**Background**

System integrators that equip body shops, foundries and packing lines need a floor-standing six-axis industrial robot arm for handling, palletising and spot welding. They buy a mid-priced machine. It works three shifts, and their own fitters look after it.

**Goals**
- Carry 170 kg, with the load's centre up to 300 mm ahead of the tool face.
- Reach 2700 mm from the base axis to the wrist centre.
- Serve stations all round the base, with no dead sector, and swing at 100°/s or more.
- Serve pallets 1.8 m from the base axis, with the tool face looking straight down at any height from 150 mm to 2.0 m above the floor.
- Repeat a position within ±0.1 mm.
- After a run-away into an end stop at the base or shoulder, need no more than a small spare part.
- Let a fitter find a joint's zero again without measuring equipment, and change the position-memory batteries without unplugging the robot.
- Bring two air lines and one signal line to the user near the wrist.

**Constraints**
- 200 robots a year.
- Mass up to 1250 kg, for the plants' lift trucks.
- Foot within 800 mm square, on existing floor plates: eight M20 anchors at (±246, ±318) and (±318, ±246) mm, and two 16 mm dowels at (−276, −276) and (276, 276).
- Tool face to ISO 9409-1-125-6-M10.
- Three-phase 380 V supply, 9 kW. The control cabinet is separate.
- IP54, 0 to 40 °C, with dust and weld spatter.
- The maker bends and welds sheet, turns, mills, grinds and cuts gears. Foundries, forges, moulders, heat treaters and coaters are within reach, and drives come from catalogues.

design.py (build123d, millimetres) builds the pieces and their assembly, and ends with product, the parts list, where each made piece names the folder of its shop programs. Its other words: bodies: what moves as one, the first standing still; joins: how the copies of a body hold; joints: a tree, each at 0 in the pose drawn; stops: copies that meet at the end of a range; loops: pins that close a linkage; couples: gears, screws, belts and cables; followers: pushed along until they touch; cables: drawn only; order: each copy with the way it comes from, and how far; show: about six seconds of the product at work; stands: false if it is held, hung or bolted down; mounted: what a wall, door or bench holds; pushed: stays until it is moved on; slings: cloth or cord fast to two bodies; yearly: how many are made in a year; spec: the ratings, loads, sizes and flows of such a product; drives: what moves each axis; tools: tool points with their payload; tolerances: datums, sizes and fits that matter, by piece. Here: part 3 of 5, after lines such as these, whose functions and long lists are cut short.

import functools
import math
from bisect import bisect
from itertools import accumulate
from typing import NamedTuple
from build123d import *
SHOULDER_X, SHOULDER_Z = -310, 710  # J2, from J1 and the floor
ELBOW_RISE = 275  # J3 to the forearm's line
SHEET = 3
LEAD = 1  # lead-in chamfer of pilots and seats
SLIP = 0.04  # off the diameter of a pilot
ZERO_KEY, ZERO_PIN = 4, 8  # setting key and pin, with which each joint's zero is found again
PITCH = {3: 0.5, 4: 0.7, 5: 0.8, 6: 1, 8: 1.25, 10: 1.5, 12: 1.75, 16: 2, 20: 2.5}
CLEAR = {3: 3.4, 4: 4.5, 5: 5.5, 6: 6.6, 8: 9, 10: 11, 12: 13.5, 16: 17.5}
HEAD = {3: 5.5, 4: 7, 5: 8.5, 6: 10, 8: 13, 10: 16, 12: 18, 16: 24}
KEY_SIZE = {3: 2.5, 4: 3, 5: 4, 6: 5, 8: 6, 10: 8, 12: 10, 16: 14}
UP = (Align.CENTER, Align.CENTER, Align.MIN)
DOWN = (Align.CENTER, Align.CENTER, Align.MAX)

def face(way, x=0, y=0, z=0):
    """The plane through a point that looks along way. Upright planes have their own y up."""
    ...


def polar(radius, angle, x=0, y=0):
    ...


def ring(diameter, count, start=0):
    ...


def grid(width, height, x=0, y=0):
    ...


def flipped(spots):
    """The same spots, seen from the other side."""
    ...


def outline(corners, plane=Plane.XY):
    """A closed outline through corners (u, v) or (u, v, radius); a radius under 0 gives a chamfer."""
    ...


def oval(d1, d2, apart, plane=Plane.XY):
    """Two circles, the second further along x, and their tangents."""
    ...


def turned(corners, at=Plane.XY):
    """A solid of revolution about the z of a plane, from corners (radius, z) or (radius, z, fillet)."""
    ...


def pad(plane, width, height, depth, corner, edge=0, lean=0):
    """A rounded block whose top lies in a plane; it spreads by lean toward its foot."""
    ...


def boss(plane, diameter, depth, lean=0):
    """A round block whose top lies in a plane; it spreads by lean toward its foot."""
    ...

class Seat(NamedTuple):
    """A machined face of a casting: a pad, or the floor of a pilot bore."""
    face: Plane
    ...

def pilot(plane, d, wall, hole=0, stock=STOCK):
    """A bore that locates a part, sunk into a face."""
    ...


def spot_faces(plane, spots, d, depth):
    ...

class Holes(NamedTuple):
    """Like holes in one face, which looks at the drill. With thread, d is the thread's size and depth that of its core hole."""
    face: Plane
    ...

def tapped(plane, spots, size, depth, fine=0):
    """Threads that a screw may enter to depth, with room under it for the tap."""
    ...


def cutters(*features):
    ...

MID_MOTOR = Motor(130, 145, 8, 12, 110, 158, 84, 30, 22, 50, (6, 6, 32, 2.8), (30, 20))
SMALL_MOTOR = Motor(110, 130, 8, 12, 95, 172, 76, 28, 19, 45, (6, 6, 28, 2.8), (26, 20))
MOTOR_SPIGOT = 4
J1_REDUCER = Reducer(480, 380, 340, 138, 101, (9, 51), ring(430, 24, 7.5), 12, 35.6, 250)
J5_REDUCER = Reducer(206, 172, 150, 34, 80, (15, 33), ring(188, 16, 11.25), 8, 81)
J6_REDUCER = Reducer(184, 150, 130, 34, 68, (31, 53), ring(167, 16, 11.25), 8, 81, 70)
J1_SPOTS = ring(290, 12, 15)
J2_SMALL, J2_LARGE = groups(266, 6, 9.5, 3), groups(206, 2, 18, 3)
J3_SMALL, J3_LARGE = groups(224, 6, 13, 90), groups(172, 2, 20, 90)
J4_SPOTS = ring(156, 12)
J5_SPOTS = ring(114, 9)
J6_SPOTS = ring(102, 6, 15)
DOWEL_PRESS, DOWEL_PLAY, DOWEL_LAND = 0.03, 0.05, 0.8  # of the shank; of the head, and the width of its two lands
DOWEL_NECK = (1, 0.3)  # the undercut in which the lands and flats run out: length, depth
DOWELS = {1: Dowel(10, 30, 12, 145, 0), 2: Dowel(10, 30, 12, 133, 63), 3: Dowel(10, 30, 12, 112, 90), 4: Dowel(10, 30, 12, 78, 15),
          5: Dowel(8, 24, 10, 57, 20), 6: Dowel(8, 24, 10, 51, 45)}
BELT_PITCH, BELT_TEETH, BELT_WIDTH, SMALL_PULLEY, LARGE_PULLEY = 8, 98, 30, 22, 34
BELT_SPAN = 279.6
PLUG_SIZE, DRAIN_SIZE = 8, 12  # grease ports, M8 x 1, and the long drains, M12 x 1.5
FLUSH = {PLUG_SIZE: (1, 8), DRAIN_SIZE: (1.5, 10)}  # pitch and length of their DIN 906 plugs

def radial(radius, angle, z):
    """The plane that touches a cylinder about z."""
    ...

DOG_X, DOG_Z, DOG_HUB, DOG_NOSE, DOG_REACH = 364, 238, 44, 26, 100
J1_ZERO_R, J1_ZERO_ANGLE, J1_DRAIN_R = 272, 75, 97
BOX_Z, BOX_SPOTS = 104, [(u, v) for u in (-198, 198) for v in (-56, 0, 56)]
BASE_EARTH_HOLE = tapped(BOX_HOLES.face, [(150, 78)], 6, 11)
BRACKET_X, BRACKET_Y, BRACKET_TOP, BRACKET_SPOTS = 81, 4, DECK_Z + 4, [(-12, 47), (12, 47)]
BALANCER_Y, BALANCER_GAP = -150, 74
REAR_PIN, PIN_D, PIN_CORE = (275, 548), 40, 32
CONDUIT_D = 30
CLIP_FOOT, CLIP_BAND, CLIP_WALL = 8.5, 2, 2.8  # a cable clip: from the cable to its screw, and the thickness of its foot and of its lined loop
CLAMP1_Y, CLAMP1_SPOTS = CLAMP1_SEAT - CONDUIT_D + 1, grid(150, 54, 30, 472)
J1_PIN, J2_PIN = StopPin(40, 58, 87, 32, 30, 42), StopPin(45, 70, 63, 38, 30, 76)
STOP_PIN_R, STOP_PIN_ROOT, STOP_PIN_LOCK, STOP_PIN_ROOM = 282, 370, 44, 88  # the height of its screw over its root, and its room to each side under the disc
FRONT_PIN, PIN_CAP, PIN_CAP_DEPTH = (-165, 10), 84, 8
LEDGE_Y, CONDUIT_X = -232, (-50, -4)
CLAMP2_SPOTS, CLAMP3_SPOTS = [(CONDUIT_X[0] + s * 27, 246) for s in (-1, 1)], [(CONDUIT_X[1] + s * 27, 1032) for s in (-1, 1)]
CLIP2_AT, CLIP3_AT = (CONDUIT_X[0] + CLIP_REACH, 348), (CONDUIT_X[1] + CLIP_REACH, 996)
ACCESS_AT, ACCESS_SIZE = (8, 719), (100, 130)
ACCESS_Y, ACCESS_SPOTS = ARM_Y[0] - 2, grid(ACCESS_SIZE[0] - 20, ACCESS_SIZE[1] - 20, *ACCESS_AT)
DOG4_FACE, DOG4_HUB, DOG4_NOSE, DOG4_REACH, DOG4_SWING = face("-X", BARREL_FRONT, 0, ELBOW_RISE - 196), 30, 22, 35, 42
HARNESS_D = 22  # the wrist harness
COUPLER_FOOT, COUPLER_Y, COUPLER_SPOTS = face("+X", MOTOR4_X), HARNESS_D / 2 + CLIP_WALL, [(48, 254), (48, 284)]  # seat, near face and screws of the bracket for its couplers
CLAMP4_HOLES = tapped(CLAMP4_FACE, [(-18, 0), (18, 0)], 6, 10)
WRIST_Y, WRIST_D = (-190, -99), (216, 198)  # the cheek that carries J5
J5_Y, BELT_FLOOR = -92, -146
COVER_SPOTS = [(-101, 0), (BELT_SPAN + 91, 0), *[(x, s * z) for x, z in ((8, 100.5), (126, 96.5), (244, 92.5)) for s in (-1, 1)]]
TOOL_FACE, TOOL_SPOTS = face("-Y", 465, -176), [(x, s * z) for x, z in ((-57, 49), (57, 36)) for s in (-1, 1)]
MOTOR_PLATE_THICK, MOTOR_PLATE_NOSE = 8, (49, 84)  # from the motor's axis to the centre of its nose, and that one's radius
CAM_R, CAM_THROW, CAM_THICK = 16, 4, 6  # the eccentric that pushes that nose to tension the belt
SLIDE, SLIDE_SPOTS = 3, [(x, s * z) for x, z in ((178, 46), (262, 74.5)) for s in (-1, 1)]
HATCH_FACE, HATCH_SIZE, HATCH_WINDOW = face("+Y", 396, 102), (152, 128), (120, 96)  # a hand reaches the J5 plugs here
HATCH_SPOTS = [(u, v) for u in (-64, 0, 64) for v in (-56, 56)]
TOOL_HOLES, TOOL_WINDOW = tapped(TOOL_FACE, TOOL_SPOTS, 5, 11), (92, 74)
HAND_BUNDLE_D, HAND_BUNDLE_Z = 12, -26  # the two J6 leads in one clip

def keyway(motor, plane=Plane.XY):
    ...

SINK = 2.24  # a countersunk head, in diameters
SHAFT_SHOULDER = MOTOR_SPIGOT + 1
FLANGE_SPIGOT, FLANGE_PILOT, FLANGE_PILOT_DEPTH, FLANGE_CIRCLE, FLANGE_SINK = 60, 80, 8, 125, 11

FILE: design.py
# ---------------------------------------------------------------- stops
# J3: 37 kN press two buffers by 38 MPa. J4: 14 kN bend the finger by 480 MPa and the lug by 100.
# A run-away at full speed, load and reach bends the pin of J1 or J2 for good, and it is changed: J1's yields at 9.6 kN m and takes 6.7 kJ in 17 degrees of overrun,
# J2's at 13 kN m and takes 6.2 kJ in 10. The dog then presses straight on the base's buttress, with 107 kN.
DOG_THICK, DOG_HEIGHT, DOG_DROP, DOG_STEP, DOG_KEEL, DOG_BORE = 24.8, 42, 20, 24, 56, 20.25
DOG4_THICK, DOG4_HEIGHT, DOG4_BORE, DOG4_FINGER, DOG4_ROOT = 11.8, 40, 16.25, 18, 1.5
SLEEVE_GRIP = 0.03  # the share by which a buffer sleeve's bore is smaller than what it sits on


def stop_pin_profile(size):
    """Its root lies on z = 0, and the tip toward +z."""
    r, tip, end = (size.d - SLIP) / 2, size.tip_d / 2, size.free + size.tip
    return [(0, -size.shank), (r - LEAD, -size.shank), (r, LEAD - size.shank), (r, 0), (tip + 2, size.free), (tip, size.free), (tip, end - 1.5), (tip - 1.5, end), (0, end)]


STOP_PIN_PROFILE, STOP_PIN_DIMPLE = stop_pin_profile(J1_PIN), Holes(face("+Y", 0, J1_PIN.d / 2, -STOP_PIN_LOCK), [(0, 0)], 8.2, 5)  # for the end of its screw
J2_PIN_PROFILE, J2_PIN_THREAD = stop_pin_profile(J2_PIN), tapped(face("-Z", z=-J2_PIN.shank), [(0, 0)], 8, 15)


def make_stop_pin():
    with BuildPart() as pin:
        add(turned(STOP_PIN_PROFILE))
        add(cutters(STOP_PIN_DIMPLE), mode=Mode.SUBTRACT)
    return pin.part


def make_j2_stop_pin():
    with BuildPart() as pin:
        add(turned(J2_PIN_PROFILE))
        add(cutters(J2_PIN_THREAD), mode=Mode.SUBTRACT)
    return pin.part


def make_j1_stop_dog():
    """Swings aside for the turret's pin, so that J1 has its full turn."""
    with BuildPart() as dog:
        extrude(oval(DOG_HUB, DOG_NOSE, DOG_REACH, face("+Z", z=-DOG_DROP)), DOG_HEIGHT + DOG_DROP)
        with Locations((DOG_STEP, 0, DOG_THICK), (DOG_KEEL, 0, -DOG_HEIGHT)):
            Box(200, 100, DOG_HEIGHT, align=(Align.MAX, Align.CENTER, Align.MIN), mode=Mode.SUBTRACT)
        Cylinder(DOG_BORE / 2, DOG_HEIGHT, align=UP, mode=Mode.SUBTRACT)
    return dog.part


def make_j4_stop_dog():
    """Its finger swings aside for the adapter's lug, so that J4 has its full turn."""
    with BuildPart() as dog:
        extrude(oval(DOG4_HUB, DOG4_NOSE, DOG4_REACH), DOG4_THICK)
        finger, foot = DOG4_FINGER / 2, DOG4_NOSE / 2 - 0.2
        add(turned([(0, 1), (foot, 1), (foot, DOG4_THICK), (finger, DOG4_THICK, DOG4_ROOT), (finger, DOG4_HEIGHT), (0, DOG4_HEIGHT)], face("+Z", DOG4_REACH)))
        Cylinder(DOG4_BORE / 2, DOG4_THICK, align=UP, mode=Mode.SUBTRACT)
    return dog.part


# ---------------------------------------------------------------- sheet
class Plate(NamedTuple):
    """A flat piece: its laser-cut outline, and the holes that are drilled afterwards."""
    shape: Sketch
    thick: float
    holes: list = []

def blank(edge, spots=(), d=0, windows=()):
    with BuildSketch() as sketch:
        add(edge)
        for spot in spots:
            with Locations(spot):
                Circle(d / 2, mode=Mode.SUBTRACT)
        for window in windows:
            add(window, mode=Mode.SUBTRACT)
    return sketch.sketch


def card(width, height, corner, x=0, y=0):
    return outline([(x + i * width / 2, y + j * height / 2, corner) for i, j in ((-1, -1), (1, -1), (1, 1), (-1, 1))])


def disc(d, x=0, y=0):
    return Face(Wire.make_circle(d / 2, Plane((x, y, 0))))


def through(thick, spots, size, fine=0):
    """Threads right through a plate."""
    pitch = fine or PITCH[size]
    return Holes(face("+Z", z=thick), spots, size, thick + math.ceil(4 * pitch), thick + math.ceil(2 * pitch), fine=fine)


def plate(size):
    with BuildPart() as piece:
        extrude(size.shape, size.thick)
        if size.holes:
            add(cutters(*size.holes), mode=Mode.SUBTRACT)
    return piece.part


def about(spots, centre):
    return [(x - centre[0], y - centre[1]) for x, y in spots]


BOX_SIZE, BOX_DEPTH, BOX_BEND, BOX_LIP, BOX_WINDOW = (444, 196), 100, 3, 30, (360, 136)
RIVET_NUT = (5, 7, 10, 1, 13, 5.5)  # thread, body, head and its height, length, threaded length
LID_SPOTS = [(u, v) for u in (-204, 0, 204) for v in (-82, 82)]
LID_HOLES = Holes(face("+Z", z=BOX_DEPTH), LID_SPOTS, RIVET_NUT[1], SHEET + 2)
SOCKET_AT, SOCKET_WINDOW, SOCKET_HOLES = [(-160, 0), (-100, 0), (-40, 0)], (35, 112), (32, 130)  # size 24B bulkhead housings: J1 to J3, J4 to J6, and encoders
AIR_AT, AIR_THREAD, AIR_PITCH, AIR_HOLE, AIR_BACK = [(170, -30), (170, 30)], 13.16, 1.337, 13.5, 18  # G1/4
EARTH_AT, BOARD_AT, BOARD_SIZE, BOARD_POSTS = (170, 0), (70, 0), (110, 90), (100, 80)
BATTERY_SIZE, BATTERY_WINDOW, BATTERY_SPOTS = (150, 130), (124, 104), grid(136, 116)  # the board comes out on a cover of its own
SOCKET_SPOTS = [spot for at in SOCKET_AT for spot in grid(*SOCKET_HOLES, *at)]
TOOL_AIR_AT, TOOL_SOCKET_AT, TOOL_SOCKET = [(-23, -25), (-23, 25)], (27, 0), (38, 29, 28)  # flange, holes, body
LID_THICK = TOOL_THICK = 4
CLINCH_NUT = (6, 8.7, 11, 4)  # thread, shank, body and its height

# Each lead from the connector plate: its diameter, and where it leaves the plate and the box
MAIN_U, WRIST_U, SIGNAL_U = (u for u, _ in SOCKET_AT)
LEADS = {"J1 power": (14, MAIN_U, 31), "J2 power": (14, MAIN_U, -38), "J3 power": (11, MAIN_U, -14),
         "J4 power": (7, WRIST_U, -26), "J5 power": (7, WRIST_U, -2), "J6 power": (7, WRIST_U, 10),
         "J1 encoder": (8, SIGNAL_U, 44), "J2 encoder": (8, SIGNAL_U, 32), "J3 encoder": (5, SIGNAL_U, 20), "J4 encoder": (5, SIGNAL_U, 10), "J5 encoder": (5, SIGNAL_U, 0),
         "J6 encoder": (5, SIGNAL_U, -10), "tool": (6.5, SIGNAL_U, -22), "air 1": (6, *AIR_AT[0]), "air 2": (6, *AIR_AT[1])}
SLIT = 0.4  # in a rubber sheet, through which a lead is passed with its plug
EARTH_SLOT = card(64, 14, 6, BASE_EARTH_HOLE.spots[0][0] - 24, BASE_EARTH_HOLE.spots[0][1])
BOX_OPENINGS = [card(*BOX_WINDOW, 16), card(64, 30, 6, BASE_EARTH_HOLE.spots[0][0] - 24, BASE_EARTH_HOLE.spots[0][1] - 8)]
BOX_GASKET = Plate(blank(card(428, 180, 8), BOX_SPOTS, CLEAR[6],
                         [EARTH_SLOT, *(disc(*lead) for lead in LEADS.values()), *(card(SLIT, SOCKET_WINDOW[1] + 8, 0, *at) for at in SOCKET_AT)]), 2)
LID_GASKET = Plate(blank(card(*BOX_SIZE, 6), LID_SPOTS, RIVET_NUT[2] + 0.5, [card(420, BOX_WINDOW[1] + 4, 6)]), 1.5)  # foam, squeezed to the rivet nuts' heads
CONNECTOR_PLATE = Plate(blank(card(*BOX_SIZE, 6), LID_SPOTS, CLEAR[5], [*(card(*SOCKET_WINDOW, 3, *at) for at in SOCKET_AT), *(disc(AIR_HOLE, *at) for at in AIR_AT),
                                                                        disc(CLEAR[6], *EARTH_AT), card(*BATTERY_WINDOW, 8, *BOARD_AT)]), LID_THICK,
                        [through(LID_THICK, SOCKET_SPOTS, 4), through(LID_THICK, about(BATTERY_SPOTS, (-BOARD_AT[0], -BOARD_AT[1])), 4)])
BATTERY_COVER = Plate(blank(card(*BATTERY_SIZE, 7), BATTERY_SPOTS, CLEAR[4], [disc(CLEAR[3], *at) for at in grid(*BOARD_POSTS)]), SHEET)
BATTERY_GASKET = Plate(blank(card(*BATTERY_SIZE, 7), BATTERY_SPOTS, CLEAR[4], [card(*BATTERY_WINDOW, 8)]), 2)
HAND_LEADS, HAND_LEADS_U = ((LEADS["J6 power"][0], 2.5), (LEADS["J6 encoder"][0], -3.5)), 30  # J6's power and encoder lead: diameter, and height in their clips; where they leave the hatch
HATCH_NOTCH = outline([(HAND_LEADS_U - 10, HAND_BUNDLE_Z - 11, 6), (HAND_LEADS_U - 10, HAND_BUNDLE_Z + 11, 6), (HATCH_SIZE[0], HAND_BUNDLE_Z + 11), (HATCH_SIZE[0], HAND_BUNDLE_Z - 11)])
HATCH_COVER = Plate(blank(card(*HATCH_SIZE, 10), HATCH_SPOTS, CLEAR[5], [HATCH_NOTCH]), SHEET)
HATCH_GASKET = Plate(blank(card(*HATCH_SIZE, 10), HATCH_SPOTS, CLEAR[5],
                           [*(disc(d, HAND_LEADS_U, HAND_BUNDLE_Z + z) for d, z in HAND_LEADS), card(SLIT, HATCH_WINDOW[1] - 12, 0, HAND_LEADS_U)]), 2)
TOOL_OUTLINE = outline([(x + 13 * math.copysign(1, x), z + 13 * math.copysign(1, z), 14) for x, z in (TOOL_SPOTS[k] for k in (0, 2, 3, 1))])
TOOL_PLATE = Plate(blank(TOOL_OUTLINE, TOOL_SPOTS, CLEAR[5], [disc(TOOL_SOCKET[2] + 0.6, *TOOL_SOCKET_AT), *(disc(AIR_HOLE, *at) for at in TOOL_AIR_AT)]), TOOL_THICK,
                   [through(TOOL_THICK, grid(TOOL_SOCKET[1], TOOL_SOCKET[1], *TOOL_SOCKET_AT), 3)])
TOOL_GASKET = Plate(blank(TOOL_OUTLINE, TOOL_SPOTS, CLEAR[5], [card(*TOOL_WINDOW, 12)]), 2)
CAM_KEY = (5, 11)  # the hexagon by which it is turned, and how far from its screw
TENSION_CAM = Plate(blank(disc(2 * CAM_R, 0, CAM_THROW), [(0, 0)], CLEAR[6], [outline([polar((CAM_KEY[0] + 0.2) / math.sqrt(3), 60 * k, 0, CAM_KEY[1]) for k in range(6)])]), CAM_THICK)
# The wrist's seven leads are parted at the elbow, on a bracket under the J4 motor; each place is so far under J4 and behind the bracket's foot
COUPLERS = {"J5 power": (66, 39), "J6 power": (66, 65), "J5 encoder": (43, 26), "J6 encoder": (43, 52), "tool": (43, 78), "air 1": (88, 26), "air 2": (88, 52)}
COUPLER_THREAD, COUPLER_THICK, COUPLER_BEND, TWIST_CLIP = (16, 1.5), 4, 4, (HARNESS_D / 2 + CLIP_FOOT, 52)
COUPLER_ROOT = (37, 101)  # the bend, which stays under the J4 tube's mouth
COUPLER_LEG = [(COUPLER_ROOT[0], -12, 3), (22, -38, 4), (-12, -38, 4), (-12, -66, 4), (22, -66, 4), (30, -94, 6), (COUPLER_ROOT[1], -94, 20)]
COUPLER_TAB = [(COUPLER_ROOT[1], 20, 4), (45, 46, 10), (-19, 46, 6), (-19, 22, 6), (COUPLER_ROOT[0], 22, 4)]  # the foot rises, so that a driver reaches its screws over the cowl
COUPLER_OWN_HOLES = [through(COUPLER_THICK, flipped(COUPLERS.values()), *COUPLER_THREAD), through(COUPLER_THICK, flipped([TWIST_CLIP]), 6),
                     Holes(face("+Y"), [(z - ELBOW_RISE, y - COUPLER_Y) for y, z in COUPLER_SPOTS], CLEAR[6], COUPLER_THICK + 2)]
BRACKET_SIZE, BRACKET_THICK, BRACKET_BEND = (42, 164, 54), 6, 6  # width, height and foot
# Each cable's clip on the bracket: the cable's diameter, its x and height, the side of the bracket, and whether the screw lies above or below it
BRACKET_CLIPS = {"conduit": (CONDUIT_D, 92, 100, 1, 1), "J1 power": (14, 92, 135, -1, 1), "J2 power": (14, 92, 66, -1, 1), "J1 encoder": (8, 92, 168, -1, 1),
                 "J2 encoder": (8, 70, 112, -1, -1)}
BRACKET_OWN_HOLES = [through(BRACKET_THICK, [(BRACKET_X - x, z + way * (d / 2 + CLIP_FOOT) - BRACKET_TOP) for d, x, z, _, way in BRACKET_CLIPS.values()], 6),
                     Holes(face("+Y"), BRACKET_SPOTS, CLEAR[6], BRACKET_THICK + 2)]
ACCESS_COVER = Plate(blank(card(*ACCESS_SIZE, 8), about(ACCESS_SPOTS, ACCESS_AT), CLEAR[6]), SHEET)
CLAMP1_AT, CLAMP2_AT, CLAMP3_AT = (30, 472), (CONDUIT_X[0], 300), (CONDUIT_X[1], 1018)
TURRET_CLAMP = Plate(blank(card(176, 76, 6), about(CLAMP1_SPOTS, CLAMP1_AT), CLEAR[6]), SHEET)
LOWER_CLAMP = Plate(blank(card(76, 132, 5), about([*CLAMP2_SPOTS, CLIP2_AT], CLAMP2_AT), CLEAR[6]), SHEET)
UPPER_CLAMP = Plate(blank(card(76, 64, 5), about([*CLAMP3_SPOTS, CLIP3_AT], CLAMP3_AT), CLEAR[6]), SHEET)
# The elbow's clamp plate is folded outward at the top; the clip on that shelf takes the conduit in nearly along J3, so that J3 swings it without a kink
CLAMP4_ROOT, CLAMP4_HIGH, CLAMP4_TOP, CLAMP4_BEND = (-29, 29), 45, 34, 3  # its sides, its height, that of the shelf over its screws, and the fold's radius
CLAMP4_SHELF, CLIP4_AT, CLIP4_TURN = 90, (19, 80), 25  # the shelf's length, the clip's screw on it, and the clip's angle to J3
CLAMP4_LEG = [(x, -CLAMP4_HIGH, 4) for x in CLAMP4_ROOT]
CLAMP4_TAB = [(CLAMP4_ROOT[1], 16, 10), (10, CLAMP4_SHELF, 6), (CLAMP4_ROOT[0], CLAMP4_SHELF, 6)]
CLINCH_HOLE = Holes(face("+Y"), [CLIP4_AT], CLINCH_NUT[1], SHEET + 2)
CLAMP4_OWN_HOLES = [Holes(face("+Z", y=-CLAMP4_TOP, z=SHEET), CLAMP4_HOLES.spots, CLEAR[6], SHEET + 2), CLINCH_HOLE]
ZERO_SPOTS = [(-5, 0), (5, 0)]
ZERO_HALF = [(11, 25, 2), (-11, 25, 2), (-11, 12, 1), (-41, 12, 2), (-41, ZERO_KEY / 2), (-29, ZERO_KEY / 2)]  # the key passes its slit into the flange's groove
ZERO_PLATE = Plate(blank(outline([*ZERO_HALF, *((u, -v, *corner) for u, v, *corner in ZERO_HALF[::-1])]), ZERO_SPOTS, CLEAR[4]), 2)
BIG_WASHER, SMALL_WASHER = Plate(blank(disc(46), [(0, 0)], CLEAR[8]), 4), Plate(blank(disc(30), [(0, 0)], CLEAR[6]), SHEET)
MOTOR_PLATE_SCREWS = Holes(face("-Z"), MID_MOTOR.spots, 8, MOTOR_PLATE_THICK + 5, MOTOR_PLATE_THICK + 3)


def motor_plate():
    """Slides in slots to tension the J5 belt."""
    with BuildSketch() as sketch:
        add(oval(2 * MOTOR_PLATE_NOSE[1], 161, MOTOR_PLATE_NOSE[0], face("+Z", -MOTOR_PLATE_NOSE[0])))
        Circle(MID_MOTOR.pilot / 2 + 0.2, mode=Mode.SUBTRACT)
        with Locations(*about(SLIDE_SPOTS, (BELT_SPAN, 0))):
            SlotCenterToCenter(2 * SLIDE, CLEAR[6], mode=Mode.SUBTRACT)
    return Plate(sketch.sketch, MOTOR_PLATE_THICK, [MOTOR_PLATE_SCREWS])


def gasket():
    """Between the cheek and the belt cover."""
    return Plate(blank(oval(WRIST_D[0] - 1, WRIST_D[1] - 1, BELT_SPAN), COVER_SPOTS, CLEAR[5], [oval(188, 168, BELT_SPAN)]), 1)


def make_box_gasket():
    """Closes the connector box against the base, and is the grommet of every lead that leaves it."""
    return plate(BOX_GASKET)


def make_connector_plate_gasket():
    return plate(LID_GASKET)


def make_battery_cover():
    return plate(BATTERY_COVER)


def make_battery_cover_gasket():
    return plate(BATTERY_GASKET)


def make_hatch_cover():
    return plate(HATCH_COVER)


def make_hatch_gasket():
    """Closes the forearm's hatch, and is the grommet of the J6 leads."""
    return plate(HATCH_GASKET)


def make_tool_plate_gasket():
    return plate(TOOL_GASKET)


def make_tension_cam():
    """A hexagon key turns it against the J5 motor plate, from the open side of the belt room."""
    return plate(TENSION_CAM)


def angle_bracket(leg, root, tab, t, bend, own_holes):
    """The corners of its leg, the x between which it is folded up at y = 0, and the corners of its tab."""
    zone = t + bend
    with BuildPart() as bracket:
        extrude(outline([(-zone - 1, 0), (0, 0, zone), (0, zone + 1), (-t, zone + 1), (-t, t, bend), (-zone - 1, t)], face("+X", root[0])), root[1] - root[0])
        extrude(outline([(root[0], -zone), *leg, (root[1], -zone)]), t)
        extrude(outline([(root[1], zone), *tab, (root[0], zone)], face("-Y")), t)
        add(cutters(*own_holes), mode=Mode.SUBTRACT)
    return bracket.part


def make_coupler_bracket():
    """Carries the couplers of the wrist's leads, and the clip from which J4 twists them."""
    return angle_bracket(COUPLER_LEG, COUPLER_ROOT, COUPLER_TAB, COUPLER_THICK, COUPLER_BEND, COUPLER_OWN_HOLES)


def make_cable_bracket():
    """Hangs under the base's deck and carries the clips that take the pull of J1 off the sockets."""
    t, zone, (wide, high, foot) = BRACKET_THICK, BRACKET_THICK + BRACKET_BEND, BRACKET_SIZE
    with BuildPart() as bracket:
        extrude(outline([(-high, 0), (0, 0, zone), (0, foot), (-t, foot), (-t, t, BRACKET_BEND), (-high, t)], face("+X")), wide / 2, both=True)
        add(cutters(*BRACKET_OWN_HOLES), mode=Mode.SUBTRACT)
    return bracket.part


def make_connector_plate():
    return plate(CONNECTOR_PLATE)


def make_tool_plate():
    return plate(TOOL_PLATE)


def make_access_cover():
    return plate(ACCESS_COVER)


def make_turret_clamp_plate():
    return plate(TURRET_CLAMP)


def make_lower_clamp_plate():
    return plate(LOWER_CLAMP)


def make_upper_clamp_plate():
    return plate(UPPER_CLAMP)


def make_elbow_clamp_plate():
    return angle_bracket(CLAMP4_LEG, CLAMP4_ROOT, CLAMP4_TAB, SHEET, CLAMP4_BEND, CLAMP4_OWN_HOLES)


def make_zero_plate():
    return plate(ZERO_PLATE)


def make_large_end_washer():
    return plate(BIG_WASHER)


def make_small_end_washer():
    return plate(SMALL_WASHER)


def make_j5_motor_plate():
    return plate(motor_plate())


def make_cover_gasket():
    return plate(gasket())


def make_connector_box():
    """A tray, its floor against the base; the long walls turn in to carry the connector plate."""
    # The slits and reliefs at its corners are filled with sealant after coating
    (u, v), t, r = (side / 2 for side in BOX_SIZE), SHEET, BOX_BEND
    zone, lip = t + r, v - BOX_LIP
    with BuildPart() as box:
        long_walls = [(-lip, BOX_DEPTH), (-v, BOX_DEPTH, zone), (-v, 0, zone), (v, 0, zone), (v, BOX_DEPTH, zone), (lip, BOX_DEPTH), (lip, BOX_DEPTH - t),
                      (v - t, BOX_DEPTH - t, r), (v - t, t, r),
                      (t - v, t, r), (t - v, BOX_DEPTH - t, r), (-lip, BOX_DEPTH - t)]
        extrude(outline(long_walls, face("+X")), u - t - 0.5, both=True)
        with GridLocations(2 * u, 0, 2, 1):  # corner reliefs
            Box(2 * zone, 2 * v + 2, 2 * zone, mode=Mode.SUBTRACT)
        extrude(outline([(-u, BOX_DEPTH), (-u, 0, zone), (u, 0, zone), (u, BOX_DEPTH), (u - t, BOX_DEPTH), (u - t, t, r), (t - u, t, r), (t - u, BOX_DEPTH)], face("-Y")),
                v - zone, both=True)
        for opening in BOX_OPENINGS:
            extrude(opening, t, mode=Mode.SUBTRACT)
        with Locations(*BOX_SPOTS):
            Cylinder(CLEAR[6] / 2, t, align=UP, mode=Mode.SUBTRACT)
        add(cutters(LID_HOLES), mode=Mode.SUBTRACT)
    return box.part


BOARD_THICK, POST_LENGTH, BOARD_PLUG = 1.6, 10, (0, -30)
CELLS, CELL_PEGS, PEG_HOLE = [(10, 28), (10, 4)], [(-2.75, -5.995), (-49.23, 5.995)], 2.64  # Keystone 2460 holders


def make_battery_board():
    """Keeps the six encoders' counts while the cabinet is off."""
    with BuildPart() as board:
        extrude(blank(card(*BOARD_SIZE, 3), grid(*BOARD_POSTS), 3.2), BOARD_THICK)
        with Locations(*CELLS), Locations(*CELL_PEGS):
            Cylinder(PEG_HOLE / 2, BOARD_THICK, align=UP, mode=Mode.SUBTRACT)
    return board.part


# ---------------------------------------------------------------- bought: reducers
CASE_CORD, FACE_GROOVE = 3, 2.3  # the cord of their O-rings, and the depth of its groove in a carrier's face


def reducer_levels(size):
    """The main bearings' section, and where the first one starts and the second one ends."""
    return round(size.carrier / 20, 1), round(0.3 * size.length), round(0.82 * size.length)


def ring_groove(size):
    return size.flange[1] + 7


def make_reducer_case(size, sunk=0, flat=False):
    section, first, last = reducer_levels(size)
    inner, body, outside, (z0, z1), groove = size.carrier / 2 + 0.5, (size.body - SLIP) / 2, size.outside / 2, size.flange, ring_groove(size)
    nose = [(body, 9), (body, z0)] if z0 > 9 else []
    with BuildPart() as case:
        add(turned([(inner, 9), *nose, (outside - 1, z0), (outside, z0 + 1), (outside, z1), (body, z1), (body, groove - 2), (body - 2.4, groove - 2),
                    (body - 2.4, groove + 2), (body, groove + 2),
                    (body, size.length - 2), (body - 1, size.length - 1), (inner, size.length - 1), (inner, last - section), (inner - section + 1, last - section),
                    (inner - section + 1, first + section), (inner, first + section)]))
        with Locations(*[(x, y, z0) for x, y in size.case_spots]):
            Cylinder(CLEAR[size.case_screw] / 2, z1 - z0, align=UP, mode=Mode.SUBTRACT)
            if sunk:
                Cylinder(HEAD[size.case_screw] / 2 + 1, sunk, align=UP, mode=Mode.SUBTRACT)
        if sunk:
            with Locations((0, 0, z1)), PolarLocations(outside, 16, 11.25):
                Box(20, 52, 20, align=DOWN, mode=Mode.SUBTRACT)
        if flat:
            with Locations((ZERO_FLAT.origin.X - 10, 0, size.length / 2)):
                Box(20, 100, size.length, mode=Mode.SUBTRACT)
            add(cutters(ZERO_HOLES), mode=Mode.SUBTRACT)
    return case.part


ZERO_FLAT = Plane((-90, 0, sum(J6_REDUCER.flange) / 2), x_dir=(0, 0, 1), z_dir=(-1, 0, 0))
ZERO_HOLES = Holes(ZERO_FLAT, ZERO_SPOTS, 4, 10, 8)
OUTPUT = face("-Z")
J1_OUTPUT = [Holes(OUTPUT, flipped(J1_SPOTS), 16, 33, 30), DOWELS[1].seat(OUTPUT), Holes(OUTPUT, flipped(ring(2 * J1_DRAIN_R, 3, 90)), 44, J1_REDUCER.length)]  # and the cranks' bores
J2_OUTPUT = [Holes(OUTPUT, J2_SMALL, 12, 27, 24), Holes(OUTPUT, J2_LARGE, 16, 32, 29), DOWELS[2].seat(OUTPUT)]
J3_OUTPUT = [Holes(OUTPUT, J3_SMALL, 12, 27, 24), Holes(OUTPUT, J3_LARGE, 16, 32, 29), DOWELS[3].seat(OUTPUT)]
J4_OUTPUT = [Holes(OUTPUT, flipped(J4_SPOTS), 12, 22, 20), DOWELS[4].seat(OUTPUT)]
J5_SINK, J5_CRANK = 13, (46, 30, 50)  # the input shaft's collar between its bearings: diameter, from, to
J5_OUTPUT = [Holes(face("+Z", z=J5_REDUCER.length), J5_SPOTS, CLEAR[10], J5_REDUCER.length), *spot_faces(face("+Z", z=J5_REDUCER.length - J5_SINK), J5_SPOTS, 17, J5_SINK),
             DOWELS[5].seat(OUTPUT), Seat(face("+Z", z=J5_CRANK[1] - 0.05), J5_CRANK[0] + 1, stock=J5_CRANK[2] - J5_CRANK[1] - 0.9)]
J6_OUTPUT = [Holes(OUTPUT, flipped(J6_SPOTS), 10, 24, 22), pilot(OUTPUT, FLANGE_SPIGOT, 6), DOWELS[6].seat(OUTPUT)]
J4_RECESS = [Seat(face("+Z", z=68), 132, wall=13)]


def make_reducer_carrier(size, features):
    section, first, last = reducer_levels(size)
    r, bore = (size.carrier - SLIP) / 2, size.bore / 2
    with BuildPart() as carrier:
        add(turned([(bore, 0), (r - LEAD, 0), (r, LEAD), (r, first), (r - section, first), (r - section, last), (r, last), (r, size.length), (bore, size.length)]))
        add(cutters(*features), mode=Mode.SUBTRACT)
        if size.face_ring:
            middle = (size.face_ring + CASE_CORD) / 2
            add(tube(middle - 2, middle + 2, 0, FACE_GROOVE), mode=Mode.SUBTRACT)
    return carrier.part


def make_main_bearing(size):
    section = reducer_levels(size)[0]
    with BuildPart() as bearing:
        Cylinder(size.carrier / 2 + 0.5, section - 0.05, align=UP)
        Cylinder(size.carrier / 2 - section + 0.03, section, align=UP, mode=Mode.SUBTRACT)
    return bearing.part


def main_bearing_places(size):
    section, first, last = reducer_levels(size)
    return [Pos(0, 0, first + 0.05), Pos(0, 0, last - section)]


def sleeve_holes(wheel, top):
    return Holes(face("+Z", z=top), wheel.spots, wheel.screw, 16, 14)


def make_input_sleeve(size, wheel, top, flange, thick):
    """The hollow sun gear of a hollow reducer."""
    with BuildPart() as sleeve:
        add(turned([(wheel.bore / 2, 32), (size.bore / 2 - 0.5, 32), (size.bore / 2 - 0.5, top - thick), (flange / 2, top - thick), (flange / 2, top),
                    ((wheel.recess - SLIP) / 2, top), ((wheel.recess - SLIP) / 2, top + 4), (wheel.bore / 2, top + 4)]))
        add(cutters(sleeve_holes(wheel, top)), mode=Mode.SUBTRACT)
    return sleeve.part


DRAW_SEAT = 17  # from a motor shaft's end to the head of the bolt that draws its gear on


def make_input_gear(size, motor, pad_z, hub):
    """The sun gear of a solid reducer, bored for its motor's shaft and key; its teeth pass the seal, so it goes in and out with the motor."""
    end, floor, bolt = pad_z - SHAFT_SHOULDER, pad_z - motor.shaft_length, shaft_hole(motor).d
    bore = [(motor.shaft_d / 2, end), (motor.shaft_d / 2, floor - 2), (CLEAR[bolt] / 2, floor - 2), (CLEAR[bolt] / 2, floor - DRAW_SEAT),
            (HEAD[bolt] / 2 + 2, floor - DRAW_SEAT), (HEAD[bolt] / 2 + 2, 12)]
    with BuildPart() as gear:
        add(turned([(hub / 2 - 3, 12), (hub / 2 - 3, 32), (hub / 2, 38), (hub / 2, end - 2), (hub / 2 - 1, end), *bore]))
        extrude(keyway(motor, face("+Z", z=end)), -motor.shaft_length + SHAFT_SHOULDER, mode=Mode.SUBTRACT)
    return gear.part


PULLEY_Z, PULLEY_FLANGE, PULLEY_WIDE = J5_REDUCER.length + 2, 2, BELT_WIDTH + 2  # from the J5 carrier's face
SMALL_HUB, SMALL_SEAT = PULLEY_Z - J5_Y + BELT_FLOOR - SHAFT_SHOULDER, MID_MOTOR.shaft_length - SHAFT_SHOULDER + 1  # from the motor shaft's shoulder to the teeth, and to the end washer
INPUT5 = MID_MOTOR._replace(key=SMALL_MOTOR.key)  # the J5 reducer's shaft is like its motor's, with a shorter key
SHAFT5_END = PULLEY_Z + PULLEY_WIDE - 1
SHAFT5_HOLE = Holes(face("+Z", z=SHAFT5_END), [(0, 0)], 6, 22, 19)


def key_seat(motor, z):
    """Where a key lies on a shaft: its underside, with its length along the shaft."""
    return Plane((motor.shaft_d / 2 + motor.key[3] - 0.3 - motor.key[1], 0, z), x_dir=(0, 0, 1), z_dir=(1, 0, 0))


def make_key(motor):
    with BuildPart() as key:
        with BuildSketch():
            SlotOverall(motor.key[2], motor.key[0])
        extrude(amount=motor.key[1])
    return key.part


KEY5 = key_seat(INPUT5, (PULLEY_Z + SHAFT5_END) / 2)


def make_input_shaft():
    """The J5 reducer's input, on bearings of its own."""
    r = (MID_MOTOR.shaft_d - 0.02) / 2
    key = KEY5.location * make_key(INPUT5)
    with BuildPart() as shaft:
        add(turned([(0, 12), (J5_REDUCER.bore / 2 - 0.5, 12), (J5_REDUCER.bore / 2 - 0.5, PULLEY_Z), (r, PULLEY_Z), (r, SHAFT5_END), (0, SHAFT5_END)]))
        add(tube(r, J5_CRANK[0] / 2, *J5_CRANK[1:]))
        add([key, *cutters(SHAFT5_HOLE)], mode=Mode.SUBTRACT)
    return shaft.part


# ---------------------------------------------------------------- bought: motors and their plugs
SOCKET_LENGTH, SOCKET_THREAD = 16, 9


def motor_levels(size):
    """The stator's radius, where it starts and ends, and where the brake starts."""
    return size.square / 2 - 8, size.flange + 16, round(size.length * 0.68), round(size.length * 0.68) + 24


def power_socket(size):
    return Plane((size.square / 2 + size.box + SOCKET_LENGTH, 0, size.length - size.plugs[0] * (1.9 if size.large else 0.8)), x_dir=(0, 0, -1), z_dir=(1, 0, 0))


def encoder_socket(size):
    return Plane((max(size.cap_d / 2 + SOCKET_LENGTH + 6, size.square / 2 - 6), 0, size.length + size.cap_length / 2), x_dir=(0, 0, -1), z_dir=(1, 0, 0))


def socket_thread(plane, d, male):
    return [{"male": male, "d": d - 5, "pitch": 1.5, "from": list(plane.origin), "to": list(plane.origin - plane.z_dir * SOCKET_THREAD)}]


def make_motor_housing(size):
    half, (stator, _, end, brake), seat = size.square / 2, motor_levels(size), size.shaft_d / 2 + 17
    socket = power_socket(size)
    with BuildPart() as housing:
        with BuildSketch():
            Rectangle(size.square, size.square)
            Circle(size.circle / 2 + size.screw - (1 if size is SMALL_MOTOR else -1), mode=Mode.INTERSECT)
            with Locations(*size.spots):
                Circle(CLEAR[size.screw] / 2, mode=Mode.SUBTRACT)
        extrude(amount=size.flange)
        with BuildSketch(Plane.XY.offset(size.flange)):
            if size.large:
                RegularPolygon(half - 1, 8, major_radius=False, rotation=22.5)
                with PolarLocations(half - 1, 4), GridLocations(0, 14, 1, 5):  # cooling grooves
                    Rectangle(4, 4, mode=Mode.SUBTRACT)
            else:
                Rectangle(size.square - 1, size.square - 1)
                with GridLocations(size.square, size.square, 2, 2):  # room for the screws
                    RectangleRounded(46, 46, 12, mode=Mode.SUBTRACT) if size is MID_MOTOR else RectangleRounded(36, 36, 9, mode=Mode.SUBTRACT)
        extrude(amount=brake - size.flange)
        if size.large:  # brake housing
            add(turned([(0, brake), (half - 2, brake), (half - 2, size.length, 6), (0, size.length)]))
            for side in (-90, 90):  # a band of fine ribs
                with BuildSketch(Plane.XY.offset(brake + 6)), PolarLocations(half - 2, 9, side - 20, 45):
                    Rectangle(3, 3.5)
                extrude(amount=size.length - brake, mode=Mode.SUBTRACT)
                add([pad(radial(half + 6, side + turn, brake), 16, 18, 12, 3) for turn in (-32, 32)])  # the ears by which it is bolted on
        else:
            extrude(housing.faces().sort_by(Axis.Z)[-1], size.length - brake)
        Cylinder((size.pilot - SLIP) / 2, MOTOR_SPIGOT, align=DOWN)
        add(pad(socket.offset(-SOCKET_THREAD - 1), size.plugs[0] + 6, size.plugs[0] + (6 if size.large else 0), 20 + size.box, 3))
        add(boss(socket, size.plugs[0] - 5, SOCKET_LENGTH))
        shaft = size.shaft_d / 2 + 3
        add(turned([(0, -6), (shaft, -6), (shaft, 2), (seat, 2), (seat, 14), (stator, 14), (stator, end + 6), (seat, end + 6), (seat, end + 18), (shaft, end + 18),
                    (shaft, brake), (stator - 4, brake),
                    (stator - 4, size.length - 6), (shaft, size.length - 6), (shaft, size.length), (0, size.length)]), mode=Mode.SUBTRACT)
    return housing.part


def tube(inner, outer, z0, z1):
    return turned([(inner, z0), (outer, z0), (outer, z1), (inner, z1)])


def make_motor_stator(size):
    radius, start, end, _ = motor_levels(size)
    with BuildPart() as stator:
        add(tube(radius * 0.62, radius, start, end - 8))
        add([tube(radius * 0.66, radius - 5, start - 10, start), tube(radius * 0.66, radius - 5, end - 8, end + 2)])  # end windings
    return stator.part


def shaft_hole(size):
    return Holes(face("-Z", z=-size.shaft_length), [(0, 0)], 8 if size.large else 6, 24, 21)


def motor_key(size):
    return key_seat(size, -size.shaft_length + size.key[2] / 2 + 3)


def make_motor_rotor(size):
    radius, start, end, _ = motor_levels(size)
    shaft, journal, magnets = (size.shaft_d - 0.02) / 2, size.shaft_d / 2 + 2.5, radius * 0.62 - 0.7
    key = motor_key(size).location * make_key(size)
    with BuildPart() as rotor:
        add(turned([(0, -size.shaft_length), (shaft - 0.5, -size.shaft_length), (shaft, 0.5 - size.shaft_length), (shaft, -SHAFT_SHOULDER), (journal, -SHAFT_SHOULDER),
                    (journal, start), (magnets, start), (magnets, end - 8),
                    (journal, end - 8), (journal, size.length - 2), (5, size.length - 2), (5, size.length + 14), (0, size.length + 14)]))
        add([key, *cutters(shaft_hole(size))], mode=Mode.SUBTRACT)
    return rotor.part


def make_motor_bearing(size):
    with BuildPart() as bearing:
        add(tube(size.shaft_d / 2 + 2.53, size.shaft_d / 2 + 17, 0, 12))
    return bearing.part


def motor_bearing_places(size):
    return [Pos(0, 0, 2), Pos(0, 0, motor_levels(size)[2] + 6)]


def make_motor_brake(size):
    radius, _, _, start = motor_levels(size)
    with BuildPart() as brake:
        add(tube(size.shaft_d / 2 + 3, radius - 4, start, min(start + 44, size.length - 8)))
    return brake.part


def make_motor_encoder(size):
    r, top, socket = size.cap_d / 2, size.length + size.cap_length, encoder_socket(size)
    with BuildPart() as encoder:
        add(turned([(0, size.length), (r, size.length), (r - 1, top, 4), (0, top)]))
        if size.large:
            add([pad(radial(r + 2, angle, socket.origin.Z - 4), size.cap_length - 10, 6, 4, 1) for angle in (-90, -70, 70, 90, 180)])  # ribs
        add(pad(face("+X", r + 10, 0, socket.origin.Z), size.plugs[1] + 4, size.plugs[1] + 2, 18, 3))
        add(boss(socket, size.plugs[1] - 5, socket.origin.X - r))
        add(turned([(0, size.length), (r - 4, size.length), (r - 4, size.length + 8), (5.1, size.length + 8), (5.1, size.length + 15), (0, size.length + 15)]),
            mode=Mode.SUBTRACT)
    return encoder.part


def plug_mouth(d):
    """Where the cable leaves an elbow plug, along its x."""
    return Vector(1.9 * d, 0, 1.2 * d)


def make_elbow_plug(d):
    """Its nut screws onto a socket that ends at z = 0."""
    r, mouth = d / 2, plug_mouth(d)
    with BuildPart() as plug:
        add(turned([(r - 2.5, -SOCKET_THREAD), (r, -SOCKET_THREAD), (r, 0.3 * d), (0.74 * r, 0.3 * d), (0.74 * r, mouth.Z), (0, mouth.Z), (0, 0), (r - 2.5, 0)]))
        add(turned([(0, -0.84 * r), (0.84 * r, -0.84 * r, 0.6 * r), (0.84 * r, 0.75 * d), (0.94 * r, 0.75 * d), (0.94 * r, 1.15 * d), (0.62 * r, 1.2 * d),
                    (0.45 * r, mouth.X), (0, mouth.X)], face("+X", z=mouth.Z)))
    return plug.part


# ---------------------------------------------------------------- bought: belt drive
BELT_BACK, BELT_LAND, BELT_TOOTH = 1.554, 0.686, [(0.958, 3.166), (1.765, 2.614), (2.37, 1.558), (2.9, 0)]


def pitch_radius(count):
    return count * BELT_PITCH / (2 * math.pi)


def belt_point(s, h):
    """The point s along the belt, clockwise from the top of the large pulley, and h outside its pitch line."""
    r1, r2 = pitch_radius(LARGE_PULLEY), pitch_radius(SMALL_PULLEY)
    a = math.asin((r1 - r2) / BELT_SPAN)
    run, wrap = BELT_SPAN * math.cos(a), r2 * (math.pi - 2 * a)
    if s < run:
        return (r1 + h) * math.sin(a) + s * math.cos(a), (r1 + h) * math.cos(a) - s * math.sin(a)
    if s < run + wrap:
        return polar(r2 + h, math.degrees(math.pi / 2 - a - (s - run) / r2), BELT_SPAN)
    if s < 2 * run + wrap:
        return BELT_SPAN + (r2 + h) * math.sin(a) - (s - run - wrap) * math.cos(a), -(r2 + h) * math.cos(a) - (s - run - wrap) * math.sin(a)
    return polar(r1 + h, math.degrees(a - math.pi / 2 - (s - 2 * run - wrap) / r1))


def make_belt():
    half = [(u, -BELT_LAND - depth) for u, depth in BELT_TOOTH]
    inside = [belt_point((k + 0.5) * BELT_PITCH + u, h) for k in range(BELT_TEETH) for u, h in [(-u, h) for u, h in half[::-1]] + half]
    with BuildPart() as belt:
        extrude(oval(*(2 * (pitch_radius(n) + BELT_BACK) for n in (LARGE_PULLEY, SMALL_PULLEY)), BELT_SPAN), BELT_WIDTH)
        extrude(Face(Wire.make_polygon(inside[::-1])), BELT_WIDTH, dir=(0, 0, 1), mode=Mode.SUBTRACT)
    return belt.part

def make_pulley(count, tooth_at, flanged=False):
    """HTD 8M; tooth_at is a point of the belt whose tooth lies in a groove. Only the small one has flanges, so the belt slides onto the large one from the side."""
    tip = pitch_radius(count) - BELT_LAND
    with BuildPart() as pulley:
        with BuildSketch():
            Circle(tip)
            with PolarLocations(tip - 0.6, count, math.degrees(math.atan2(tooth_at[1], tooth_at[0]))):
                Circle(3, mode=Mode.SUBTRACT)
        extrude(amount=PULLEY_WIDE)
        if flanged:
            with Locations((0, 0, -PULLEY_FLANGE), (0, 0, PULLEY_WIDE)):
                Cylinder(tip + 4, PULLEY_FLANGE, align=UP)
            Cylinder(18, SMALL_HUB, align=DOWN)
            with Locations((0, 0, SMALL_SEAT - SMALL_HUB)):
                Cylinder(16, PULLEY_WIDE, align=UP, mode=Mode.SUBTRACT)
        Cylinder(MID_MOTOR.shaft_d / 2, 200, mode=Mode.SUBTRACT)
        extrude(keyway(MID_MOTOR), 100, both=True, mode=Mode.SUBTRACT)
    return pulley.part


# ---------------------------------------------------------------- bought: gas balancer
BARREL_D, BARREL_BORE, BARREL_END, ROD_D = 92, 76, 446, 45
EYE_D, EYE_WIDE, EYE_BEARING, CIRCLIP = 100, 44, (PIN_D, 80, 28), (83.5, 2.5)  # a sealed bearing between a shoulder and a circlip
PIN_SPAN = math.dist((SHOULDER_X + FRONT_PIN[0], SHOULDER_Z + FRONT_PIN[1]), REAR_PIN)
BALANCER = Plane((SHOULDER_X + FRONT_PIN[0], BALANCER_Y, SHOULDER_Z + FRONT_PIN[1]), x_dir=(0, 1, 0),
                 z_dir=(REAR_PIN[0] - SHOULDER_X - FRONT_PIN[0], 0, REAR_PIN[1] - SHOULDER_Z - FRONT_PIN[1]))
ROD_OUT, ROD_IN, PISTON = 6, 215, (376, 410)  # the rod's travel, of which J2 takes 208 with its stop pin bent, and the piston
BELLOWS = (BARREL_END - 22, 708)
EYES = [face("+X"), face("+X", z=PIN_SPAN)]
NIPPLE_HOLES = [Holes(Plane(eye.origin + way * (EYE_D / 2 - 1), x_dir=(1, 0, 0), z_dir=way), [(0, 0)], 6, 11, 8)
                for eye, way in zip(EYES, (Vector(0, *polar(1, 140)), Vector(0, 0, 1)))]
FORK_ROOM = 3  # beside the spacers, as the forks' inner faces stay as cast
SPACER_LENGTH = (BALANCER_GAP - EYE_BEARING[2] - FORK_ROOM) / 2
SPACER_PROFILE = [(PIN_D / 2 + 0.1, 0), (24, 0), (24, SPACER_LENGTH), (PIN_D / 2 + 0.1, SPACER_LENGTH)]


def balancer_end(k, shaft):
    """The barrel's (0) or the rod's (1) eye, on a turned shaft."""
    bore, half, groove = EYE_BEARING[1] / 2, EYE_BEARING[2] / 2, CIRCLIP[1] + 0.15
    with BuildPart() as end:
        add([turned(shaft), boss(EYES[k].offset(EYE_WIDE / 2), EYE_D, EYE_WIDE)])
        add(turned([(0, -EYE_WIDE), (bore - 4, -EYE_WIDE), (bore - 4, -half), (bore, -half), (bore, half), (CIRCLIP[0] / 2, half), (CIRCLIP[0] / 2, half + groove),
                    (bore, half + groove), (bore, EYE_WIDE), (0, EYE_WIDE)], EYES[k]), mode=Mode.SUBTRACT)
        add(cutters(Seat(NIPPLE_HOLES[k].face, 14), NIPPLE_HOLES[k]), mode=Mode.SUBTRACT)
    return end.part


def make_barrel_eye():
    return balancer_end(0, [(0, 30), (21, 30), (21, 50), (44, 66), (44, 92), (0, 92)])


def make_eye_bearing_ring(outer):
    """A spherical roller bearing; its rollers and seals are drawn as one with the inner ring."""
    bore, outside, width = EYE_BEARING
    with BuildPart() as ring_:
        add(tube(bore / 2, outside / 2, -width / 2, width / 2))
        Sphere(outside / 2 - 4 + 0.03 * outer, mode=Mode.SUBTRACT if outer else Mode.INTERSECT)
    return ring_.part


def make_balancer_spacer():
    """Keeps a bearing's inner ring in the middle of its fork."""
    with BuildPart() as spacer:
        add(turned(SPACER_PROFILE))
    return spacer.part


def make_barrel():
    bead = [(BARREL_D / 2 + rise, BELLOWS[0] - back) for rise, back in ((0, 6), (4, 2), (4, 0), (0, 0))]
    with BuildPart() as barrel:
        add(turned([(0, 92), (BARREL_D / 2, 92, 3), *bead, (BARREL_D / 2, BARREL_END, 2), (ROD_D / 2 + 0.05, BARREL_END), (ROD_D / 2 + 0.05, PISTON[1] + ROD_OUT),
                    (BARREL_BORE / 2, PISTON[1] + ROD_OUT),
                    (BARREL_BORE / 2, PISTON[0] - ROD_IN), (BARREL_BORE / 2 - 3, PISTON[0] - ROD_IN), (BARREL_BORE / 2 - 3, 106), (0, 106)]))
    return barrel.part


def make_rod():
    return balancer_end(1, [(0, PISTON[0]), (BARREL_BORE / 2 - 0.05, PISTON[0]), (BARREL_BORE / 2 - 0.05, PISTON[1]), (ROD_D / 2, PISTON[1]), (ROD_D / 2, BELLOWS[1] - 16),
                            (32, BELLOWS[1] - 16), (32, BELLOWS[1] + 4), (21, BELLOWS[1] + 10), (21, PIN_SPAN - 30), (0, PIN_SPAN - 30)])


def make_bellows():
    start, end = BELLOWS
    folds = [(52 if k % 2 else 41, BARREL_END + 6 + k * 10.5) for k in range(1, 22)]
    inner = [(BARREL_D / 2, start), (BARREL_D / 2, BARREL_END + 4), *[(r - 2.5, z) for r, z in folds], (32, end - 17), (32, end)]
    outer = [(BARREL_D / 2 + 3, start), (BARREL_D / 2 + 3, BARREL_END + 4), *folds, (35, end - 16), (35, end)]
    with BuildPart() as bellows:
        add(turned(outer + inner[::-1]))
    return bellows.part


def make_hose_clamp(d):
    with BuildPart() as clamp:
        add(tube(d / 2, d / 2 + 1, 0, 12))
        with Locations((0, -d / 2 - 4, 6)):
            Box(22, 7, 12)
    return clamp.part


# ---------------------------------------------------------------- bought: standard parts
TOOTHED_WASHER = 0.7


def hex_socket(plane, size, depth):
    with BuildPart() as key:
        with BuildSketch(plane):
            RegularPolygon(size / 2, 6, major_radius=False)
        extrude(amount=-depth)
    return key.part


def shank(d, length):
    return [(0, -length), (d / 2 - min(0.6, d * 0.12), -length), (d / 2, min(0.6, d * 0.12) - length)]


@functools.cache
def make_cap_screw(d, length):
    with BuildPart() as screw:
        add(turned([*shank(d, length), (d / 2, 0), (HEAD[d] / 2, 0), (HEAD[d] / 2, 0.9 * d), (HEAD[d] / 2 - 0.1 * d, d), (0, d)]))
        add(hex_socket(face("+Z", z=d), KEY_SIZE[d], 0.55 * d), mode=Mode.SUBTRACT)
    return screw.part


@functools.cache
def make_countersunk_screw(d, length):
    with BuildPart() as screw:
        add(turned([*shank(d, length), (d / 2, d / 2 - SINK * d / 2), (SINK * d / 2, 0), (0, 0)]))
        add(hex_socket(face("+Z"), {4: 2.5, 5: 3, 6: 4, 8: 5}[d], 0.4 * d), mode=Mode.SUBTRACT)
    return screw.part


def make_shoulder_screw(d, length, thread, reach, head, high):
    with BuildPart() as screw:
        add(turned([*shank(thread, reach), (thread / 2, 0), (d / 2, 0), (d / 2, length), (head / 2, length), (head / 2, length + high - 1), (head / 2 - 1, length + high),
                    (0, length + high)]))
        add(hex_socket(face("+Z", z=length + high), d / 2, 0.6 * high), mode=Mode.SUBTRACT)
    return screw.part


def make_screw_plug():
    with BuildPart() as plug:
        add(turned([*shank(PLUG_SIZE, 8), (PLUG_SIZE / 2, 0), (6, 0), (6, 3), (0, 3)]))
        add(hex_socket(face("+Z", z=3), 4, 4), mode=Mode.SUBTRACT)
    return plug.part


def make_flush_plug(size):
    # The taper of its thread is left off
    with BuildPart() as plug:
        add(turned([*shank(size, FLUSH[size][1]), (size / 2, 0), (0, 0)]))
        add(hex_socket(face("+Z"), size / 2, FLUSH[size][1] / 2), mode=Mode.SUBTRACT)
    return plug.part


def make_dowel(size):
    """The end of its round shank lies on z = 0, and the lands of its head look along y."""
    r, head, shank, lead = size.d / 2, (size.d - DOWEL_PLAY) / 2, size.length - size.proud, size.d / 5
    taper, flank = lead * math.tan(math.radians(15)), math.tan(math.radians(30))
    tip, start, neck = head + DOWEL_LAND / 2 / flank, shank - DOWEL_NECK[0], r - DOWEL_NECK[1]
    with BuildPart() as dowel:
        add(turned([(0, 0), (r - taper, 0), (r, lead), (r, start), (neck, start), (neck, shank), (head, shank), (head, size.length - lead), (head - taper, size.length),
                    (0, size.length)]))
        with BuildSketch(Plane.XY.offset(shank)):
            Circle(size.d)
            Polygon((tip * flank, 0), (0, tip), (-tip * flank, 0), (0, -tip), align=None, mode=Mode.SUBTRACT)
        extrude(amount=size.proud, mode=Mode.SUBTRACT)
    return dowel.part


def make_sleeve(bore, outside, length):
    with BuildPart() as sleeve:
        add(tube(bore / 2, outside / 2, 0, length))
    return sleeve.part


def make_bearing_ring(size, outer):
    """A deep-groove bearing; its row of balls is drawn as a plain ring, with the outer race."""
    bore, outside, width = size
    middle, ball = (outside + bore) / 4, (outside - bore) / 8
    with BuildPart() as ring_:
        add(tube(middle + 0.6 * ball, outside / 2, 0, width) if outer else tube(bore / 2, middle - 0.6 * ball, 0, width))
        chamfer(ring_.edges().filter_by(GeomType.CIRCLE).group_by(SortBy.RADIUS)[-1 if outer else 0], 0.6)
        with Locations((0, 0, width / 2)):
            Torus(middle, ball if outer else ball + 0.03, mode=Mode.ADD if outer else Mode.SUBTRACT)
    return ring_.part


def make_lip_seal(size):
    """Its air side lies on z = 0."""
    shaft, outside, width = size[0] / 2, size[1] / 2, size[2]
    with BuildPart() as seal:
        add(turned([(shaft + 1.5, 0), (outside, 0), (outside, width), (outside - 2, width), (outside - 2, 2), (shaft + 4, 2), (shaft + 3.5, width - 1.5),
                    (shaft + 1, width - 1.5), (shaft - 0.1, width - 3)]))
    return seal.part


def make_o_ring(bore, cord):
    with BuildPart() as ring_:
        Torus((bore + cord) / 2, cord / 2)
    return ring_.part


def make_case_o_ring(size):
    """Stretched into the groove of a reducer's case."""
    return make_o_ring(size.body - SLIP - 4.8, CASE_CORD)


def make_buffer(size):
    d, high, thread = size
    with BuildPart() as buffer:
        add(turned([*shank(thread, 12), (thread / 2, 0), (d / 2, 0), (d / 2, high, 3), (0, high)]))
    return buffer.part


def hexagon(across, high):
    with BuildPart() as block:
        with BuildSketch():
            RegularPolygon(across / 2, 6, major_radius=False)
        extrude(amount=high)
    return block.part


def make_nut(d, across, high):
    with BuildPart() as nut:
        add(hexagon(across, high))
        Cylinder(d / 2, high, align=UP, mode=Mode.SUBTRACT)
    return nut.part


def make_buffer_sleeve(bore, outside, length):
    return make_sleeve(bore * (1 - SLEEVE_GRIP), outside, length)


def make_circlip():
    outer, lug, gap = CIRCLIP[0] / 2, 8.5, 10
    with BuildPart() as clip:
        with BuildSketch():
            Circle(outer)
            with Locations((0, -1.4)):
                Circle(outer - 5.6, mode=Mode.SUBTRACT)
            with Locations((0, 2 - outer)):
                Rectangle(gap + 12, lug - 2, align=(Align.CENTER, Align.MIN))
                Rectangle(gap, 2 * lug, mode=Mode.SUBTRACT)
            with Locations((0, 5.5 - outer)), GridLocations(gap + 6, 0, 2, 1):
                Circle(1.5, mode=Mode.SUBTRACT)
        extrude(amount=CIRCLIP[1])
    return clip.part


NIPPLE_D, NIPPLE_DEEP, NIPPLE_AF, NIPPLE_BODY, NIPPLE_HEAD = 6, 5.5, 7, 3, 6.5  # DIN 71412 A: the thread and its length, the hexagon and its height, the head's bead


def make_grease_nipple():
    with BuildPart() as nipple:
        Cylinder(NIPPLE_D / 2, NIPPLE_DEEP, align=DOWN)
        chamfer(nipple.edges().group_by(Axis.Z)[0], 0.6)
        with BuildSketch():
            RegularPolygon(NIPPLE_AF / 2, 6, major_radius=False, rotation=30)
        extrude(amount=NIPPLE_BODY)
        add(turned([(0, 0), (3, 0), (2.45, 1.4), (2.45, 2.8), (NIPPLE_HEAD / 2, 3.8), (NIPPLE_HEAD / 2, 4.9), (1.6, 7.5), (0, 7.5)], face("+Z", z=NIPPLE_BODY)))
        with Locations((0, 0, NIPPLE_BODY + 7.5)):
            Cylinder(1, 1, mode=Mode.SUBTRACT)
            with Locations((0, 0, -0.9)):
                Sphere(0.9)  # the ball that closes it
        with Locations((0, 0, -NIPPLE_DEEP)):
            Cylinder(1.25, NIPPLE_DEEP + NIPPLE_BODY, align=UP, mode=Mode.SUBTRACT)
    return nipple.part


COUPLER_STUD, COUPLER_ENDS, UNION_ENDS = 13, (26, 44), (14, 17)  # the thread's length; where the leads enter, before and behind the bracket's near face


def make_coupler_socket():
    """Screws into the bracket; its plug screws onto the end of the same thread."""
    with BuildPart() as socket:
        add([hexagon(19, 5), turned([*shank(COUPLER_THREAD[0], COUPLER_STUD), (COUPLER_THREAD[0] / 2, 1), (8.5, 1), (8.5, 20), (6, COUPLER_ENDS[0]), (0, COUPLER_ENDS[0])])])
    return socket.part


def make_coupler_plug():
    """Straight and slim, so that it passes the J4 tube."""
    r, end = COUPLER_THREAD[0] / 2, COUPLER_ENDS[1] - COUPLER_STUD
    with BuildPart() as plug:
        add(turned([(0, 0), (r, 0), (r, -8), (10.5, -8), (10.5, 8), (8.5, 9), (8.5, end - 6), (6, end), (0, end)]))
    return plug.part


def make_air_union():
    r, (near, far) = COUPLER_THREAD[0] / 2, UNION_ENDS
    with BuildPart() as union:
        add([hexagon(19, 5), turned([(0, -far), (5.5, -far), (5.5, -COUPLER_STUD), (r, -COUPLER_STUD), (r, 1), (6.5, 1), (6.5, near), (0, near)])])
        Cylinder(3, 2 * far, mode=Mode.SUBTRACT)
    return union.part


def make_rivet_nut():
    # The collar that folds up behind the sheet is left off
    d, body, head, high, length, thread = RIVET_NUT
    with BuildPart() as nut:
        add(turned([(d / 2, high - length), (body / 2 - 0.4, high - length), (body / 2, high - length + 0.4), (body / 2, 0), (head / 2, 0), (head / 2, high),
                    (d / 2 + 0.3, high),
                    (d / 2 + 0.3, high - length + thread), (d / 2, high - length + thread)]))
    return nut.part


def make_clinch_nut():
    d, shank_d, body, high = CLINCH_NUT
    with BuildPart() as nut:
        add(turned([(d / 2, -0.9), (shank_d / 2, -0.9), (shank_d / 2, 0), (body / 2, 0), (body / 2, high), (d / 2, high)]))
    return nut.part


def clip_axis(d):
    """Where a cable of this diameter lies in its clip."""
    return Pos(-d / 2 - CLIP_FOOT, 0, d / 2 + CLIP_WALL)


def make_p_clip(d):
    """Its screw is at the origin, and the cable runs along y."""
    with BuildPart() as clip:
        with Locations(clip_axis(d)):
            Cylinder(d / 2 + CLIP_WALL, 15, rotation=(90, 0, 0))
        with Locations((7.5, 0, 0)):
            Box(d / 2 + CLIP_FOOT + 7.5, 15, CLIP_BAND, align=(Align.MAX, Align.CENTER, Align.MIN))
        with Locations(clip_axis(d)):
            Cylinder(d / 2, 15, rotation=(90, 0, 0), mode=Mode.SUBTRACT)
        Cylinder(3.2, CLIP_BAND, align=UP, mode=Mode.SUBTRACT)
    return clip.part


def make_air_fitting():
    with BuildPart() as fitting:
        add(hexagon(22, 6))
        add(turned([(0, -AIR_BACK), (5.5, -AIR_BACK), (5.5, -10), (AIR_THREAD / 2, -10), (AIR_THREAD / 2, 1), (8, 1), (8, 16), (6.5, 16), (6.5, 19), (0, 19)]))
        add(turned([(0, -AIR_BACK), (3, -AIR_BACK), (3, 2), (4, 2), (4, 19), (0, 19)]), mode=Mode.SUBTRACT)
    return fitting.part


def make_tool_socket():
    flange, holes, shell = TOOL_SOCKET
    with BuildPart() as socket:
        extrude(blank(card(flange, flange, 3), grid(holes, holes), CLEAR[3]), 3)
        add(turned([(0, -16), (shell / 2, -16), (shell / 2, 16), (shell / 2 - 2, 16), (shell / 2 - 2, 9), (0, 9)]))
    return socket.part


def make_base_socket_housing():
    """Size 24B, with a locking lever at each end."""
    with BuildPart() as housing:
        extrude(blank(card(43, 140, 4), grid(*SOCKET_HOLES), CLEAR[4]), 4)
        extrude(card(43, 118, 6), 26)
        for end in (-1, 1):
            lever = [(end * v, w) for v, w in ((30, 8), (30, 16), (40, 18), (38, 32), (50, 34), (58, 26), (72, 24), (76, 14), (62, 8))]
            for side in (-24, 21.5):
                extrude(outline(lever, face("+X", side)), 2.5)
            add(boss(face("+X", 23, end * 57, 28), 8, 46))
        extrude(card(SOCKET_WINDOW[0] - 1, SOCKET_WINDOW[1] - 8, 3), 26, mode=Mode.SUBTRACT)
    return housing.part


def make_base_socket_insert(columns, rows):
    with BuildPart() as insert:
        extrude(card(SOCKET_WINDOW[0] - 1, SOCKET_WINDOW[1] - 8, 3), 22, both=True)
        with Locations((0, 0, 22)), GridLocations(26 / columns, 96 / rows, columns, rows):
            Cylinder(1.6, 8, align=DOWN, mode=Mode.SUBTRACT)
    return insert.part
